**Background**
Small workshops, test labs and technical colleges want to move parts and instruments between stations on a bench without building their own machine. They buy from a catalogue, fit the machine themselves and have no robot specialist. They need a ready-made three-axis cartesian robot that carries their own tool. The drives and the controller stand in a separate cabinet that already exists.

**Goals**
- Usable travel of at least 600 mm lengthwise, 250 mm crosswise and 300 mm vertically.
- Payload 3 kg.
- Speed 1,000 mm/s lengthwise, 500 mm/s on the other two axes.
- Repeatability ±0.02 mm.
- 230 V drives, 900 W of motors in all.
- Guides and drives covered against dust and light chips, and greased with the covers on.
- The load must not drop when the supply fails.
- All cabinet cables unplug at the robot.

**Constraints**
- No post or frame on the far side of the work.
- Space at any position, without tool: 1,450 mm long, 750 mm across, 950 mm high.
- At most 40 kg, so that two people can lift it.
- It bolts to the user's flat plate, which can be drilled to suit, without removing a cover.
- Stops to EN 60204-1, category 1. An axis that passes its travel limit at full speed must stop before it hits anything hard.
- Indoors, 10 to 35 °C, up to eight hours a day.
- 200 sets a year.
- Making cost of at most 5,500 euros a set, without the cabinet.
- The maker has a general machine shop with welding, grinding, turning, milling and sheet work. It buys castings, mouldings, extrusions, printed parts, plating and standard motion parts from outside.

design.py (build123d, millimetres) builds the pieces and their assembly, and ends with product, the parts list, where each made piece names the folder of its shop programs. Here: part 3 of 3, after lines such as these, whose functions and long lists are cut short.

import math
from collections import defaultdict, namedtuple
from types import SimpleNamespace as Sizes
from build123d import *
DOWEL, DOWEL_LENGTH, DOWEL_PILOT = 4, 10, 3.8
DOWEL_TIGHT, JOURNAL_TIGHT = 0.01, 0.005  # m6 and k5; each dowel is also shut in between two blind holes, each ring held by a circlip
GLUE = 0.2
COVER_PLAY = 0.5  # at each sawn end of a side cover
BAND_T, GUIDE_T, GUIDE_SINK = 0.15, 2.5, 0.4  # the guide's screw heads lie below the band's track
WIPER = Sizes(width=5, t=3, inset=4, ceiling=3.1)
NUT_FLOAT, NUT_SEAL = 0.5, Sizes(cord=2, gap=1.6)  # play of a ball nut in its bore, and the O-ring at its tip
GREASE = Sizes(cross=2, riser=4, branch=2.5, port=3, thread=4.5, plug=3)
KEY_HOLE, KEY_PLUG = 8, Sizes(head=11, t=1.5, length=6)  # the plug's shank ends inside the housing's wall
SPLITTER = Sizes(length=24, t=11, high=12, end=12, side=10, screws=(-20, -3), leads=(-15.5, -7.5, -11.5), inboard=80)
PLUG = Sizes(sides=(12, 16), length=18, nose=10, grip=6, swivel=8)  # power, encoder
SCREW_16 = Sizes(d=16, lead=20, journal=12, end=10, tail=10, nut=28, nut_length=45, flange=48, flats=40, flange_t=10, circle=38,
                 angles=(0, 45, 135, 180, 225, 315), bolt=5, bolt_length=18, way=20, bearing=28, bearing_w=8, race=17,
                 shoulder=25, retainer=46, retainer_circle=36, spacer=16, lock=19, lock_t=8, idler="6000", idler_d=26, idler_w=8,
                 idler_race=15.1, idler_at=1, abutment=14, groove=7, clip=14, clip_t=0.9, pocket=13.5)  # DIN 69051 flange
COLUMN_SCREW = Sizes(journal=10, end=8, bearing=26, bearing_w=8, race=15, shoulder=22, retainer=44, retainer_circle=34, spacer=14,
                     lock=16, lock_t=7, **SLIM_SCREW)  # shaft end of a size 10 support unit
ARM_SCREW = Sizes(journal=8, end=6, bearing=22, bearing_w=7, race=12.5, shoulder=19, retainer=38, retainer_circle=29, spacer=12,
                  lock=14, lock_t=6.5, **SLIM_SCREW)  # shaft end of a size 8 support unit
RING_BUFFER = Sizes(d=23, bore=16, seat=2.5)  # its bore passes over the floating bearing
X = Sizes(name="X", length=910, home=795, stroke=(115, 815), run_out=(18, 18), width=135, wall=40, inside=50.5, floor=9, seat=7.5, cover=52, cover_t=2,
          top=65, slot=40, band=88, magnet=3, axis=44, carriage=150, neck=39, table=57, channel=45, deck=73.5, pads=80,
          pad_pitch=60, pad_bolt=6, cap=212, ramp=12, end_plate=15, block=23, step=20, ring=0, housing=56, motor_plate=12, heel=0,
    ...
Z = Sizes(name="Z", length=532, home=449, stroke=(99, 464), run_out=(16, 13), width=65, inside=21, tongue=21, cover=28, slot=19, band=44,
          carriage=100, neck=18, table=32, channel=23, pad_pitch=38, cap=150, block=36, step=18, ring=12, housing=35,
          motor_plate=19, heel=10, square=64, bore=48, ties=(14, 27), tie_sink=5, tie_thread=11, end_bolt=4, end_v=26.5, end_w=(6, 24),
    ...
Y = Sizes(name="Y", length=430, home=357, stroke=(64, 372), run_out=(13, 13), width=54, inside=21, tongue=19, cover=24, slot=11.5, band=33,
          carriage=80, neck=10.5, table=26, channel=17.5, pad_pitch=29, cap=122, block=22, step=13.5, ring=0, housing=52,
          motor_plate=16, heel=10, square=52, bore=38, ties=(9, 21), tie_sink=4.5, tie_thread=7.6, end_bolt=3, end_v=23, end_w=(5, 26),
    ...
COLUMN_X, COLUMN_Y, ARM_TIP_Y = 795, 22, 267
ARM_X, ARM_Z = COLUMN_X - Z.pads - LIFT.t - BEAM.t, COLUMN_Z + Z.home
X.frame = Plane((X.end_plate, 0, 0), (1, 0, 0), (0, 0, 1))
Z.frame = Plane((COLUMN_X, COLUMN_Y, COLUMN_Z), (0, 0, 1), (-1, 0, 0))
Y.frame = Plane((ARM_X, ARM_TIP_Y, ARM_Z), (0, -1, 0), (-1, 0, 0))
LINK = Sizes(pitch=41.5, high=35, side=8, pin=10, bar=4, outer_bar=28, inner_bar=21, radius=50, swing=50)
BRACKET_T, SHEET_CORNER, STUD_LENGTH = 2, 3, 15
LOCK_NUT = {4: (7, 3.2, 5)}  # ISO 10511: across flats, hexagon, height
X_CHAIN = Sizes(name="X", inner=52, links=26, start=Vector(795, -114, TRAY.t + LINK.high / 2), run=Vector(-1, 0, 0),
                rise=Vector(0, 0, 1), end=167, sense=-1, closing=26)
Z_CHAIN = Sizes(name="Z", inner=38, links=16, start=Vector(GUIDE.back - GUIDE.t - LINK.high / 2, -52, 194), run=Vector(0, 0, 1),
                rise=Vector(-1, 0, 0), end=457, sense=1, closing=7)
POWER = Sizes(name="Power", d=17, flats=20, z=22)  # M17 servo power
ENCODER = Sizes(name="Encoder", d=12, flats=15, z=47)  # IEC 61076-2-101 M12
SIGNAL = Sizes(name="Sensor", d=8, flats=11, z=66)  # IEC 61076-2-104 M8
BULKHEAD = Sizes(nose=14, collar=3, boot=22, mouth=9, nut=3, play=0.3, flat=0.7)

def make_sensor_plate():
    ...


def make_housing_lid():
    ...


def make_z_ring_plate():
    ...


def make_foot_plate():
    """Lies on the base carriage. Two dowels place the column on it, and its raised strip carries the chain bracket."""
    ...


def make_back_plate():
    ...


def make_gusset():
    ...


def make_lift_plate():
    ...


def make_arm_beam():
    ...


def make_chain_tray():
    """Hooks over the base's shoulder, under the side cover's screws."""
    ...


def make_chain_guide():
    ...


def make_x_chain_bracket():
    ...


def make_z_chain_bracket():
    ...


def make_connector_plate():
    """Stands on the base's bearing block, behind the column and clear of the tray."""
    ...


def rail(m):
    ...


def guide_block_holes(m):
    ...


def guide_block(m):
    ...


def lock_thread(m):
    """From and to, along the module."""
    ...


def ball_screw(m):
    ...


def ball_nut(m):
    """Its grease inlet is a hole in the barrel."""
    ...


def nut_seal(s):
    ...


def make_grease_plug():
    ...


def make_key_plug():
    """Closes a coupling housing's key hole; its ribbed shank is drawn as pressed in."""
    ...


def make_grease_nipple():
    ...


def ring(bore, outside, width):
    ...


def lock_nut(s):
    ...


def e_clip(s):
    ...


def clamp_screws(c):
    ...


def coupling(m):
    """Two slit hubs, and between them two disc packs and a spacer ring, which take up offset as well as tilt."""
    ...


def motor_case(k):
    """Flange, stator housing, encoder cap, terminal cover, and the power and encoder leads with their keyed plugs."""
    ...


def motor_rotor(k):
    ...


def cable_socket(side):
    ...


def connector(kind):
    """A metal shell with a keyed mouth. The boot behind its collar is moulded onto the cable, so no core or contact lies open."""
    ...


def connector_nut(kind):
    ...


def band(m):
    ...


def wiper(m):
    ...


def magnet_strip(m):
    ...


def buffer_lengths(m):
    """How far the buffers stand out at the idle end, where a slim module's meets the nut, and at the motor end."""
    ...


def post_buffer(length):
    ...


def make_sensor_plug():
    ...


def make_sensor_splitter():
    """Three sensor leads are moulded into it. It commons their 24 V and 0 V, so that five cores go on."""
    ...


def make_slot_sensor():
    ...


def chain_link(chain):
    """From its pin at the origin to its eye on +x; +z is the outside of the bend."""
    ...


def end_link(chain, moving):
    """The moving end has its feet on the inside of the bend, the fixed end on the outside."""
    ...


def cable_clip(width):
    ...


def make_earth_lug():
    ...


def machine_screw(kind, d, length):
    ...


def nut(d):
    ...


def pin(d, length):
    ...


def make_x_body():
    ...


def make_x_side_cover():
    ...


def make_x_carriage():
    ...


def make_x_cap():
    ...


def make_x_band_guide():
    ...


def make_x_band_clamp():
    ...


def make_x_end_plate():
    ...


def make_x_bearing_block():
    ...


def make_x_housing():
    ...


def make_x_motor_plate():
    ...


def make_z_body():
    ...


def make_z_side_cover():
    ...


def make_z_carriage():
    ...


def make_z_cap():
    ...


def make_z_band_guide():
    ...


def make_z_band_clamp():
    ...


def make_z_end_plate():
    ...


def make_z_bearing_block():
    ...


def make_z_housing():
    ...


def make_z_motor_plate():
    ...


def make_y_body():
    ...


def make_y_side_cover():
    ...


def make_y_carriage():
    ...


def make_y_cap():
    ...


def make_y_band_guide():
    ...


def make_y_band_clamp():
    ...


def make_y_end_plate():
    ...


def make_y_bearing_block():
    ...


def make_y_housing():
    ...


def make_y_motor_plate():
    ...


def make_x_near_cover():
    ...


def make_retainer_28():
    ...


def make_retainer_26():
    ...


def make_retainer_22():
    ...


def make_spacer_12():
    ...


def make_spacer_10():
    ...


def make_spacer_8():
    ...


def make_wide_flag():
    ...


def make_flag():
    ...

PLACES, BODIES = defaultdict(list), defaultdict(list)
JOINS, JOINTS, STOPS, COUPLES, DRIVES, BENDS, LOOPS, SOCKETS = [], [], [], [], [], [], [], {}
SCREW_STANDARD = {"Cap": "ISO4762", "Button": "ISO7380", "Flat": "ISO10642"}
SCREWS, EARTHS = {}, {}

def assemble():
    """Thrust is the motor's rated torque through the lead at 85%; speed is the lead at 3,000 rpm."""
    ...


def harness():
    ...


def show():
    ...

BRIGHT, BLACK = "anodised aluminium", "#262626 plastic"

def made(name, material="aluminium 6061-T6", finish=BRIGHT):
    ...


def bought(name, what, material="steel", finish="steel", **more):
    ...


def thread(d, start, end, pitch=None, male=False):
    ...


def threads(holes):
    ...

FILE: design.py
def module_pieces(m, motor, motor_grams, guide, block_grams):
    n, s, c = m.name, m.screw, m.coupling
    screw = f"rolled ball screw {s.d} x {s.lead} C7 with flanged nut, ends machined, for a {m.length} mm body"
    guide = f"linear guide {guide}, grease inlet on top, rail {m.rail_length} long"
    start, end = lock_thread(m)
    return {
        **made(f"{n} body", "aluminium 6063-T6"), **made(f"{n} side cover", "aluminium 6063-T6"), **made(f"{n} carriage"),
        **made(f"{n} end plate"), **made(f"{n} bearing block"), **made(f"{n} motor plate"),
        **made(f"{n} housing", finish=BRIGHT if m is X else "black anodised"),
        **made(f"{n} cap", "PA12", BLACK), **made(f"{n} band guide", "acetal (POM)", BLACK),
        **made(f"{n} band clamp", "stainless steel 304", "stainless steel"),
        **bought(f"{n} rail", guide), **bought(f"{n} guide block", guide, grams=block_grams, threads=threads(guide_block_holes(m))),
        **bought(f"{n} ball screw", screw, threads=[thread(s.journal, (end, 0, 0), (start, 0, 0), 1, True)]),
        **bought(f"{n} ball nut", screw), f"Nut seal {s.nut}": {"bought": f"ORING {s.nut - 2 * NUT_SEAL.cord}x{NUT_SEAL.cord}"},
        **bought(f"{n} motor", motor, "aluminium", "#262626 paint", grams=motor_grams[0]), **bought(f"{n} motor rotor", motor, grams=motor_grams[1]),
        **bought(f"{n} coupling", f"double-disc clamp coupling {c.d} x {c.length}, bores {s.end} and {m.motor.shaft}, {c.torque} N m, offset 0.2",
                 "aluminium", "aluminium", threads=[thread(c.bolt, (u, -0.5, w), (u, c.seat - c.screw - 1, w)) for u, _, w in clamp_screws(c)]),
        **bought(f"{n} sealing band", f"magnetic stainless sealing strip {m.band} x {BAND_T}, cut to length", "stainless spring steel 301", "stainless steel", flexible=True),
        **bought(f"{n} wiper", f"self-adhesive oiled felt strip {WIPER.width} x {WIPER.t}, {m.band} long", "felt", "dark grey felt"),
        **bought(f"{n} magnet strip", f"self-adhesive magnetic tape {m.magnet} x 1, {m.length - 2 * COVER_PLAY:g} long", "rubber", "black rubber"),
    }


def bearing_pieces(s, code):
    pair = f"angular contact ball bearing {code}-2RS DB, {s.journal} x {s.bearing} x {s.bearing_w}, sealed and greased for life, of a matched preloaded pair"
    return {
        **made(f"Retainer {s.bearing}"), **made(f"Spacer {s.journal}", "steel C45", "blackened steel"),
        **bought(f"Thrust bearing {s.journal} outer ring", pair), **bought(f"Thrust bearing {s.journal} inner ring", pair),
        f"Bearing {s.idler} outer ring": {"bought": f"BEARING {s.idler}"}, f"Bearing {s.idler} inner ring": {"bought": f"BEARING {s.idler}"},
        f"Circlip {s.groove}": {"bought": f"DIN6799 {s.groove}"},
        **bought(f"Lock nut M{s.journal}", f"self-locking bearing nut M{s.journal} x 1", finish="blackened steel", threads=[thread(s.journal, (0, 0, 0), (0, 0, s.lock_t), 1)]),
    }


def connector_pieces(kind, contacts, grams):
    what = f"M{kind.d} bulkhead connector, {contacts}, screw lock, IP67, moulded onto its cable"
    return {
        **bought(f"{kind.name} connector", what, "brass", "nickel", grams=grams, threads=[thread(kind.d, (0, 0, BULKHEAD.nose), (0, 0, 0), 1, True)]),
        **bought(f"{kind.name} connector nut", f"panel nut M{kind.d} x 1", "brass", "nickel", threads=[thread(kind.d, (0, 0, 0), (0, 0, BULKHEAD.nut), 1)]),
    }


def chain_pieces(chain):
    what = f"drag chain 27 x {chain.inner} R{LINK.radius}, {chain.links} links, end brackets with tie combs"
    return {key: value for piece in ("link", "fixed end", "moving end") for key, value in bought(f"{chain.name} chain {piece}", what, "PA6-GF30", BLACK).items()}


def all_pieces():
    sheet, steel, stainless = "aluminium 5052-H32", ("steel DC01", "zinc steel"), ("stainless steel 304", "stainless steel")
    return {
        **module_pieces(X, "AC servo motor 230 V 400 W 1.27 N m with encoder, 60 flange", (1050, 280), "size 15 low, two blocks", 150),
        **module_pieces(Z, "AC servo motor 230 V 400 W 1.27 N m with encoder and 24 V brake of at least 1.27 N m, 60 flange", (1350, 300), "size 12 wide, two blocks", 71),
        **module_pieces(Y, "AC servo motor 230 V 100 W 0.32 N m with encoder, 40 flange", (420, 100), "size 12 wide, one long block", 103),
        **bearing_pieces(SCREW_16, "7001A"), **bearing_pieces(COLUMN_SCREW, "7000A"), **bearing_pieces(ARM_SCREW, "708A"),
        **chain_pieces(X_CHAIN), **chain_pieces(Z_CHAIN),
        **made("X near cover", "aluminium 6063-T6"),
        **made("Z ring plate"), **made("Foot plate"), **made("Back plate"), **made("Gusset"), **made("Lift plate"), **made("Arm beam"),
        **made("Housing lid", sheet), **made("Sensor plate", sheet), **made("Chain tray", sheet), **made("Chain guide", sheet),
        **made("Flag", *stainless), **made("Wide flag", *stainless), **made("Z chain bracket", *steel),
        **made("X chain bracket", "mild steel S235", "zinc steel"),
        **made("Connector plate", *steel),
        **bought("Post buffer", "polyurethane buffer 95 Shore A, 18 x 40, counterbored for M4", "TPU", "orange rubber"),
        **bought("Short post buffer", "polyurethane buffer 95 Shore A, 18 x 20, counterbored for M4", "TPU", "orange rubber"),
        **bought("Ring buffer", "polyurethane buffer sleeve 95 Shore A, 23 x 16 x 20.5", "TPU", "orange rubber"),
        **bought("Long ring buffer", "polyurethane buffer sleeve 95 Shore A, 23 x 16 x 45.5", "TPU", "orange rubber"),
        **bought("Grease nipple", "grease nipple M3", "brass", "brass", threads=[thread(3, (0, 0, 0), (0, 0, -3.5), male=True)]),
        "Grease plug": {"bought": f"ISO4026 M3x{GREASE.plug}"},
        **bought("Key plug", f"ribbed push-in plug for {KEY_HOLE} mm holes, head {KEY_PLUG.head}, shank {KEY_PLUG.length} long", "rubber", "black rubber"),
        **bought("Slot sensor", "slot photo sensor EE-SX672, 24 V NPN, plug-in", "PBT-GF30", BLACK, grams=5),
        **bought("Sensor plug", "4-way keyed push-on plug EE-1010", "PA6", BLACK),
        **bought("Sensor splitter", "moulded 3-into-1 splitter with three leads and a 5-way keyed plug", "PA6", BLACK),
        **bought("Sensor socket", "5-way latching cable socket, swivel hood", "PA6", BLACK, grams=3),
        **bought("Power socket", "6-way latching cable socket 250 V 9 A, swivel hood", "PA6", BLACK, grams=4),
        **bought("Encoder socket", "9-way latching cable socket, swivel hood", "PA6", BLACK, grams=6),
        **connector_pieces(POWER, "3 + PE for 630 V 14 A and a separated brake pair, coded by axis", 35),
        **connector_pieces(ENCODER, "8-way A-coded, shielded", 15), **connector_pieces(SIGNAL, "5-way B-coded", 7),
        **bought("Lead clip", "self-adhesive cable clip 9 x 12", "PA6", BLACK),
        **bought("Cable clip", "self-adhesive cable clip 16 x 12", "PA6", BLACK),
        **bought("Wide cable clip", "self-adhesive cable clip 20 x 12", "PA6", BLACK),
        **bought("Earth lug", "serrated ring terminal M4, 1.5 mm2", "copper", "tin"),
        "Dowel": {"bought": f"ISO2338 {DOWEL}x{DOWEL_LENGTH}"}, "Stud": {"bought": f"STUD M4x{STUD_LENGTH}"},
        **{f"Nut M{d}": {"bought": f"ISO10511 M{d}"} for d in LOCK_NUT},
        **{name: {"bought": f"{SCREW_STANDARD[kind]} M{d}x{length}"} for name, (kind, d, length) in SCREWS.items()},
    }


def copies(name, shape=None):
    shape = machine_screw(*SCREWS[name]) if shape is None else shape
    return [place * shape for place in PLACES[name]]


if __name__ == "__main__":
    order = assemble()
    assembly = Compound(children=[
        *copies("X body", make_x_body()),  # X body
        *copies("X rail", rail(X)),  # X rail
        *copies("X guide block", guide_block(X)),  # X guide block
        *copies("Dowel", pin(DOWEL + DOWEL_TIGHT, DOWEL_LENGTH)),  # Dowel
        *copies("X carriage", make_x_carriage()),  # X carriage
        *copies("X ball screw", ball_screw(X)),  # X ball screw
        *copies("X ball nut", ball_nut(X)),  # X ball nut
        *copies("Grease nipple", make_grease_nipple()),  # Grease nipple
        *copies("Grease plug", make_grease_plug()),  # Grease plug
        *copies("Nut seal 28", nut_seal(X.screw)),  # Nut seal 28
        *copies("Nut seal 22", nut_seal(Z.screw)),  # Nut seal 22
        *copies("X bearing block", make_x_bearing_block()),  # X bearing block
        *copies("Post buffer", post_buffer(buffer_lengths(X)[0])),  # Post buffer
        *copies("Short post buffer", post_buffer(buffer_lengths(X)[1])),  # Short post buffer
        *copies("Thrust bearing 12 outer ring", ring(SCREW_16.race + 0.1, SCREW_16.bearing, SCREW_16.bearing_w)),  # Thrust bearing 12 outer ring
        *copies("Thrust bearing 12 inner ring", ring(SCREW_16.journal, SCREW_16.race, SCREW_16.bearing_w)),  # Thrust bearing 12 inner ring
        *copies("Retainer 28", make_retainer_28()),  # Retainer 28
        *copies("Spacer 12", make_spacer_12()),  # Spacer 12
        *copies("Lock nut M12", lock_nut(SCREW_16)),  # Lock nut M12
        *copies("Bearing 6000 outer ring", ring(SCREW_16.idler_race + 0.1, SCREW_16.idler_d, SCREW_16.idler_w)),  # Bearing 6000 outer ring
        *copies("Bearing 6000 inner ring", ring(SCREW_16.tail, SCREW_16.idler_race, SCREW_16.idler_w)),  # Bearing 6000 inner ring
        *copies("Circlip 7", e_clip(SCREW_16)),  # Circlip 7
        *copies("X end plate", make_x_end_plate()),  # X end plate
        *copies("X housing", make_x_housing()),  # X housing
        *copies("X motor plate", make_x_motor_plate()),  # X motor plate
        *copies("X motor", motor_case(X.motor)),  # X motor
        *copies("X motor rotor", motor_rotor(X.motor)),  # X motor rotor
        *copies("X coupling", coupling(X)),  # X coupling
        *copies("Housing lid", make_housing_lid()),  # Housing lid
        *copies("Power socket", cable_socket(PLUG.sides[0])),  # Power socket
        *copies("Encoder socket", cable_socket(PLUG.sides[1])),  # Encoder socket
        *copies("X side cover", make_x_side_cover()),  # X side cover
        *copies("X magnet strip", magnet_strip(X)),  # X magnet strip
        *copies("X near cover", make_x_near_cover()),  # X near cover
        *copies("Chain tray", make_chain_tray()),  # Chain tray
        *copies("Stud", pin(4, STUD_LENGTH)),  # Stud
        *copies("Sensor plate", make_sensor_plate()),  # Sensor plate
        *copies("Slot sensor", make_slot_sensor()),  # Slot sensor
        *copies("Sensor plug", make_sensor_plug()),  # Sensor plug
        *copies("Sensor splitter", make_sensor_splitter()),  # Sensor splitter
        *copies("Sensor socket", cable_socket(SPLITTER.side)),  # Sensor socket
        *copies("Wide flag", make_wide_flag()),  # Wide flag
        *copies("X band guide", make_x_band_guide()),  # X band guide
        *copies("X sealing band", band(X)),  # X sealing band
        *copies("X band clamp", make_x_band_clamp()),  # X band clamp
        *copies("X cap", make_x_cap()),  # X cap
        *copies("X wiper", wiper(X)),  # X wiper
        *copies("Z body", make_z_body()),  # Z body
        *copies("Z rail", rail(Z)),  # Z rail
        *copies("Z guide block", guide_block(Z)),  # Z guide block
        *copies("Z carriage", make_z_carriage()),  # Z carriage
        *copies("Z ball screw", ball_screw(Z)),  # Z ball screw
        *copies("Z ball nut", ball_nut(Z)),  # Z ball nut
        *copies("Z bearing block", make_z_bearing_block()),  # Z bearing block
        *copies("Ring buffer", ring(RING_BUFFER.bore, RING_BUFFER.d - GLUE, buffer_lengths(Z)[1] + RING_BUFFER.seat)),  # Ring buffer
        *copies("Thrust bearing 10 outer ring", ring(COLUMN_SCREW.race + 0.1, COLUMN_SCREW.bearing, COLUMN_SCREW.bearing_w)),  # Thrust bearing 10 outer ring
        *copies("Thrust bearing 10 inner ring", ring(COLUMN_SCREW.journal, COLUMN_SCREW.race, COLUMN_SCREW.bearing_w)),  # Thrust bearing 10 inner ring
        *copies("Retainer 26", make_retainer_26()),  # Retainer 26
        *copies("Spacer 10", make_spacer_10()),  # Spacer 10
        *copies("Lock nut M10", lock_nut(COLUMN_SCREW)),  # Lock nut M10
        *copies("Thrust bearing 8 outer ring", ring(ARM_SCREW.race + 0.1, ARM_SCREW.bearing, ARM_SCREW.bearing_w)),  # Thrust bearing 8 outer ring
        *copies("Thrust bearing 8 inner ring", ring(ARM_SCREW.journal, ARM_SCREW.race, ARM_SCREW.bearing_w)),  # Thrust bearing 8 inner ring
        *copies("Retainer 22", make_retainer_22()),  # Retainer 22
        *copies("Spacer 8", make_spacer_8()),  # Spacer 8
        *copies("Lock nut M8", lock_nut(ARM_SCREW)),  # Lock nut M8
        *copies("Bearing 696 outer ring", ring(ARM_SCREW.idler_race + 0.1, ARM_SCREW.idler_d, ARM_SCREW.idler_w)),  # Bearing 696 outer ring
        *copies("Bearing 696 inner ring", ring(ARM_SCREW.tail, ARM_SCREW.idler_race, ARM_SCREW.idler_w)),  # Bearing 696 inner ring
        *copies("Circlip 4", e_clip(ARM_SCREW)),  # Circlip 4
        *copies("Z end plate", make_z_end_plate()),  # Z end plate
        *copies("Long ring buffer", ring(RING_BUFFER.bore, RING_BUFFER.d - GLUE, buffer_lengths(Z)[0] + RING_BUFFER.seat)),  # Long ring buffer
        *copies("Z ring plate", make_z_ring_plate()),  # Z ring plate
        *copies("Z housing", make_z_housing()),  # Z housing
        *copies("Z motor plate", make_z_motor_plate()),  # Z motor plate
        *copies("Z motor", motor_case(Z.motor)),  # Z motor
        *copies("Z motor rotor", motor_rotor(Z.motor)),  # Z motor rotor
        *copies("Z coupling", coupling(Z)),  # Z coupling
        *copies("Key plug", make_key_plug()),  # Key plug
        *copies("Z side cover", make_z_side_cover()),  # Z side cover
        *copies("Z magnet strip", magnet_strip(Z)),  # Z magnet strip
        *copies("Flag", make_flag()),  # Flag
        *copies("Z band guide", make_z_band_guide()),  # Z band guide
        *copies("Z sealing band", band(Z)),  # Z sealing band
        *copies("Z band clamp", make_z_band_clamp()),  # Z band clamp
        *copies("Z cap", make_z_cap()),  # Z cap
        *copies("Z wiper", wiper(Z)),  # Z wiper
        *copies("Y body", make_y_body()),  # Y body
        *copies("Y rail", rail(Y)),  # Y rail
        *copies("Y guide block", guide_block(Y)),  # Y guide block
        *copies("Y carriage", make_y_carriage()),  # Y carriage
        *copies("Y ball screw", ball_screw(Y)),  # Y ball screw
        *copies("Y ball nut", ball_nut(Y)),  # Y ball nut
        *copies("Y bearing block", make_y_bearing_block()),  # Y bearing block
        *copies("Y end plate", make_y_end_plate()),  # Y end plate
        *copies("Y housing", make_y_housing()),  # Y housing
        *copies("Y motor plate", make_y_motor_plate()),  # Y motor plate
        *copies("Y motor", motor_case(Y.motor)),  # Y motor
        *copies("Y motor rotor", motor_rotor(Y.motor)),  # Y motor rotor
        *copies("Y coupling", coupling(Y)),  # Y coupling
        *copies("Y side cover", make_y_side_cover()),  # Y side cover
        *copies("Y magnet strip", magnet_strip(Y)),  # Y magnet strip
        *copies("Y band guide", make_y_band_guide()),  # Y band guide
        *copies("Y sealing band", band(Y)),  # Y sealing band
        *copies("Y band clamp", make_y_band_clamp()),  # Y band clamp
        *copies("Y cap", make_y_cap()),  # Y cap
        *copies("Y wiper", wiper(Y)),  # Y wiper
        *copies("Earth lug", make_earth_lug()),  # Earth lug
        *copies("Back plate", make_back_plate()),  # Back plate
        *copies("Gusset", make_gusset()),  # Gusset
        *copies("Arm beam", make_arm_beam()),  # Arm beam
        *copies("Lift plate", make_lift_plate()),  # Lift plate

        *copies("X chain fixed end", end_link(X_CHAIN, False)),  # X chain fixed end
        *copies("Connector plate", make_connector_plate()),  # Connector plate
        *copies("Nut M4", nut(4)),  # Nut M4
        *copies("Power connector", connector(POWER)),  # Power connector
        *copies("Power connector nut", connector_nut(POWER)),  # Power connector nut
        *copies("Encoder connector", connector(ENCODER)),  # Encoder connector
        *copies("Encoder connector nut", connector_nut(ENCODER)),  # Encoder connector nut
        *copies("Sensor connector", connector(SIGNAL)),  # Sensor connector
        *copies("Sensor connector nut", connector_nut(SIGNAL)),  # Sensor connector nut
        *copies("Foot plate", make_foot_plate()),  # Foot plate
        *copies("X chain bracket", make_x_chain_bracket()),  # X chain bracket
        *copies("Chain guide", make_chain_guide()),  # Chain guide
        *copies("Wide cable clip", cable_clip(20)),  # Wide cable clip
        *copies("Z chain fixed end", end_link(Z_CHAIN, False)),  # Z chain fixed end
        *copies("Cable clip", cable_clip(16)),  # Cable clip
        *copies("Lead clip", cable_clip(9)),  # Lead clip
        *copies("Z chain bracket", make_z_chain_bracket()),  # Z chain bracket
        *copies("Z chain moving end", end_link(Z_CHAIN, True)),  # Z chain moving end
        *copies("X chain moving end", end_link(X_CHAIN, True)),  # X chain moving end
        *copies("X chain link", chain_link(X_CHAIN)),  # X chain link
        *copies("Z chain link", chain_link(Z_CHAIN)),  # Z chain link
        *copies("Button screw M3x5"),  # Button screw M3x5
        *copies("Button screw M3x6"),  # Button screw M3x6
        *copies("Button screw M3x8"),  # Button screw M3x8
        *copies("Button screw M4x8"),  # Button screw M4x8
        *copies("Button screw M4x10"),  # Button screw M4x10
        *copies("Button screw M4x12"),  # Button screw M4x12
        *copies("Cap screw M3x10"),  # Cap screw M3x10
        *copies("Cap screw M3x12"),  # Cap screw M3x12
        *copies("Cap screw M3x16"),  # Cap screw M3x16
        *copies("Cap screw M3x25"),  # Cap screw M3x25
        *copies("Cap screw M4x10"),  # Cap screw M4x10
        *copies("Cap screw M4x12"),  # Cap screw M4x12
        *copies("Cap screw M4x14"),  # Cap screw M4x14
        *copies("Cap screw M4x16"),  # Cap screw M4x16
        *copies("Cap screw M4x25"),  # Cap screw M4x25
        *copies("Cap screw M4x35"),  # Cap screw M4x35
        *copies("Cap screw M4x70"),  # Cap screw M4x70
        *copies("Cap screw M5x14"),  # Cap screw M5x14
        *copies("Cap screw M5x16"),  # Cap screw M5x16
        *copies("Cap screw M5x18"),  # Cap screw M5x18
        *copies("Cap screw M5x20"),  # Cap screw M5x20
        *copies("Cap screw M5x25"),  # Cap screw M5x25
        *copies("Cap screw M6x20"),  # Cap screw M6x20
        *copies("Flat screw M3x8"),  # Flat screw M3x8
        *copies("Flat screw M3x10"),  # Flat screw M3x10
    ])
    product = {
        "name": "Three-axis cartesian robot, pole layout",
        "yearly": 200,
        "pieces": all_pieces(),
        "bodies": dict(BODIES),
        # Screws in tapped holes go in with medium threadlocker; earth screws and nuts go on dry, on serrated lugs and bare metal.
        "joins": JOINS,
        # Each slide's range runs from buffer to buffer. Near its idle end the base chain's loop overhangs the open tray, borne by its links' stops.
        "joints": JOINTS,
        "stops": STOPS,
        "couples": COUPLES,
        "loops": LOOPS,
        "bends": BENDS,
        "drives": DRIVES,
        "tools": [{"on": "Y carriage-1", "at": [ARM_X - Y.pads, ARM_TIP_Y - Y.home, ARM_Z], "payload_kg": 3}],
        # The cabinet is left out. It holds the mains breaker, the three drives, two fused 24 V supplies, the controller and the safety relay.
        # The two-channel stop button and the door switch of the user's guard give a category 1 stop: the drives brake at their torque
        # limit (X within 16 mm), the Z brake closes, and after 0.1 s the relay takes the torque away. On a fault or a loss of supply
        # each drive's dynamic brake shorts its motor. A limit sensor gives the same braking, which ends within the run-out.
        # The Z drive's torque limit is set to 0.85 N m (450 N), which the column's guide bears with the tool stalled at full reach.
        # The X drive's is set to the motor's rated 1.27 N m (340 N), except in braking, which may use the peak.
        # The controller checks both limits before it enables the drives.
        # Rails:  230 V three-phase from each drive: X and Z 2.8 A rated, 8.4 A peak; Y 0.9 A rated, 2.7 A peak.
        #         24 V DC, 0.3 A, from a supply of its own: the brake.  24 V DC, 0.4 A, from the other: nine sensors of 35 mA.
        #         5 V DC from each drive, 0.2 A: its encoder.
        # X motor:              X drive, its power connector (4 of 6 ways), 6 mm cable (4 x 0.75 mm2), which lies still.
        # Z motor and Z brake:  Z drive and its brake output, its power connector (6 ways), 6 mm cable (4 x 0.75 + 2 x 0.3 mm2), base chain.
        # Y motor:              Y drive, its power connector (4 of 6 ways), 5 mm cable (4 x 0.5 mm2), both chains.
        # Each encoder:         its drive, its encoder connector (6 of 8 ways, shield on the shell), 5 mm cable beside the motor's.
        # Home and two limits on each axis: three NPN inputs, its sensor connector (5 ways), 4 mm cable (5 x 0.14 mm2) to the splitter
        #                       on the module, and from there a 3 mm lead under 0.7 m to each sensor's plug.
        # Earth:                from the cabinet to the connector plate's stud, and in each motor cable. The plate's earth screw bonds
        #                       the base; 1.5 mm2 wires go on to the tray and the foot plate, and from that to chain guide and arm beam.
        "cables": harness(),
        "order": order,
        "show": show(),
        "carries": [{"on": ["Y carriage-1"], "newtons": 30}],
        "stands": False,
        "mounted": ["X body-1"],  # ten M8 bolts come up through the user's base plate, in two rows 117 apart
        "spec": {"grams": 29000, "volts": 230, "watts": 900},
    }
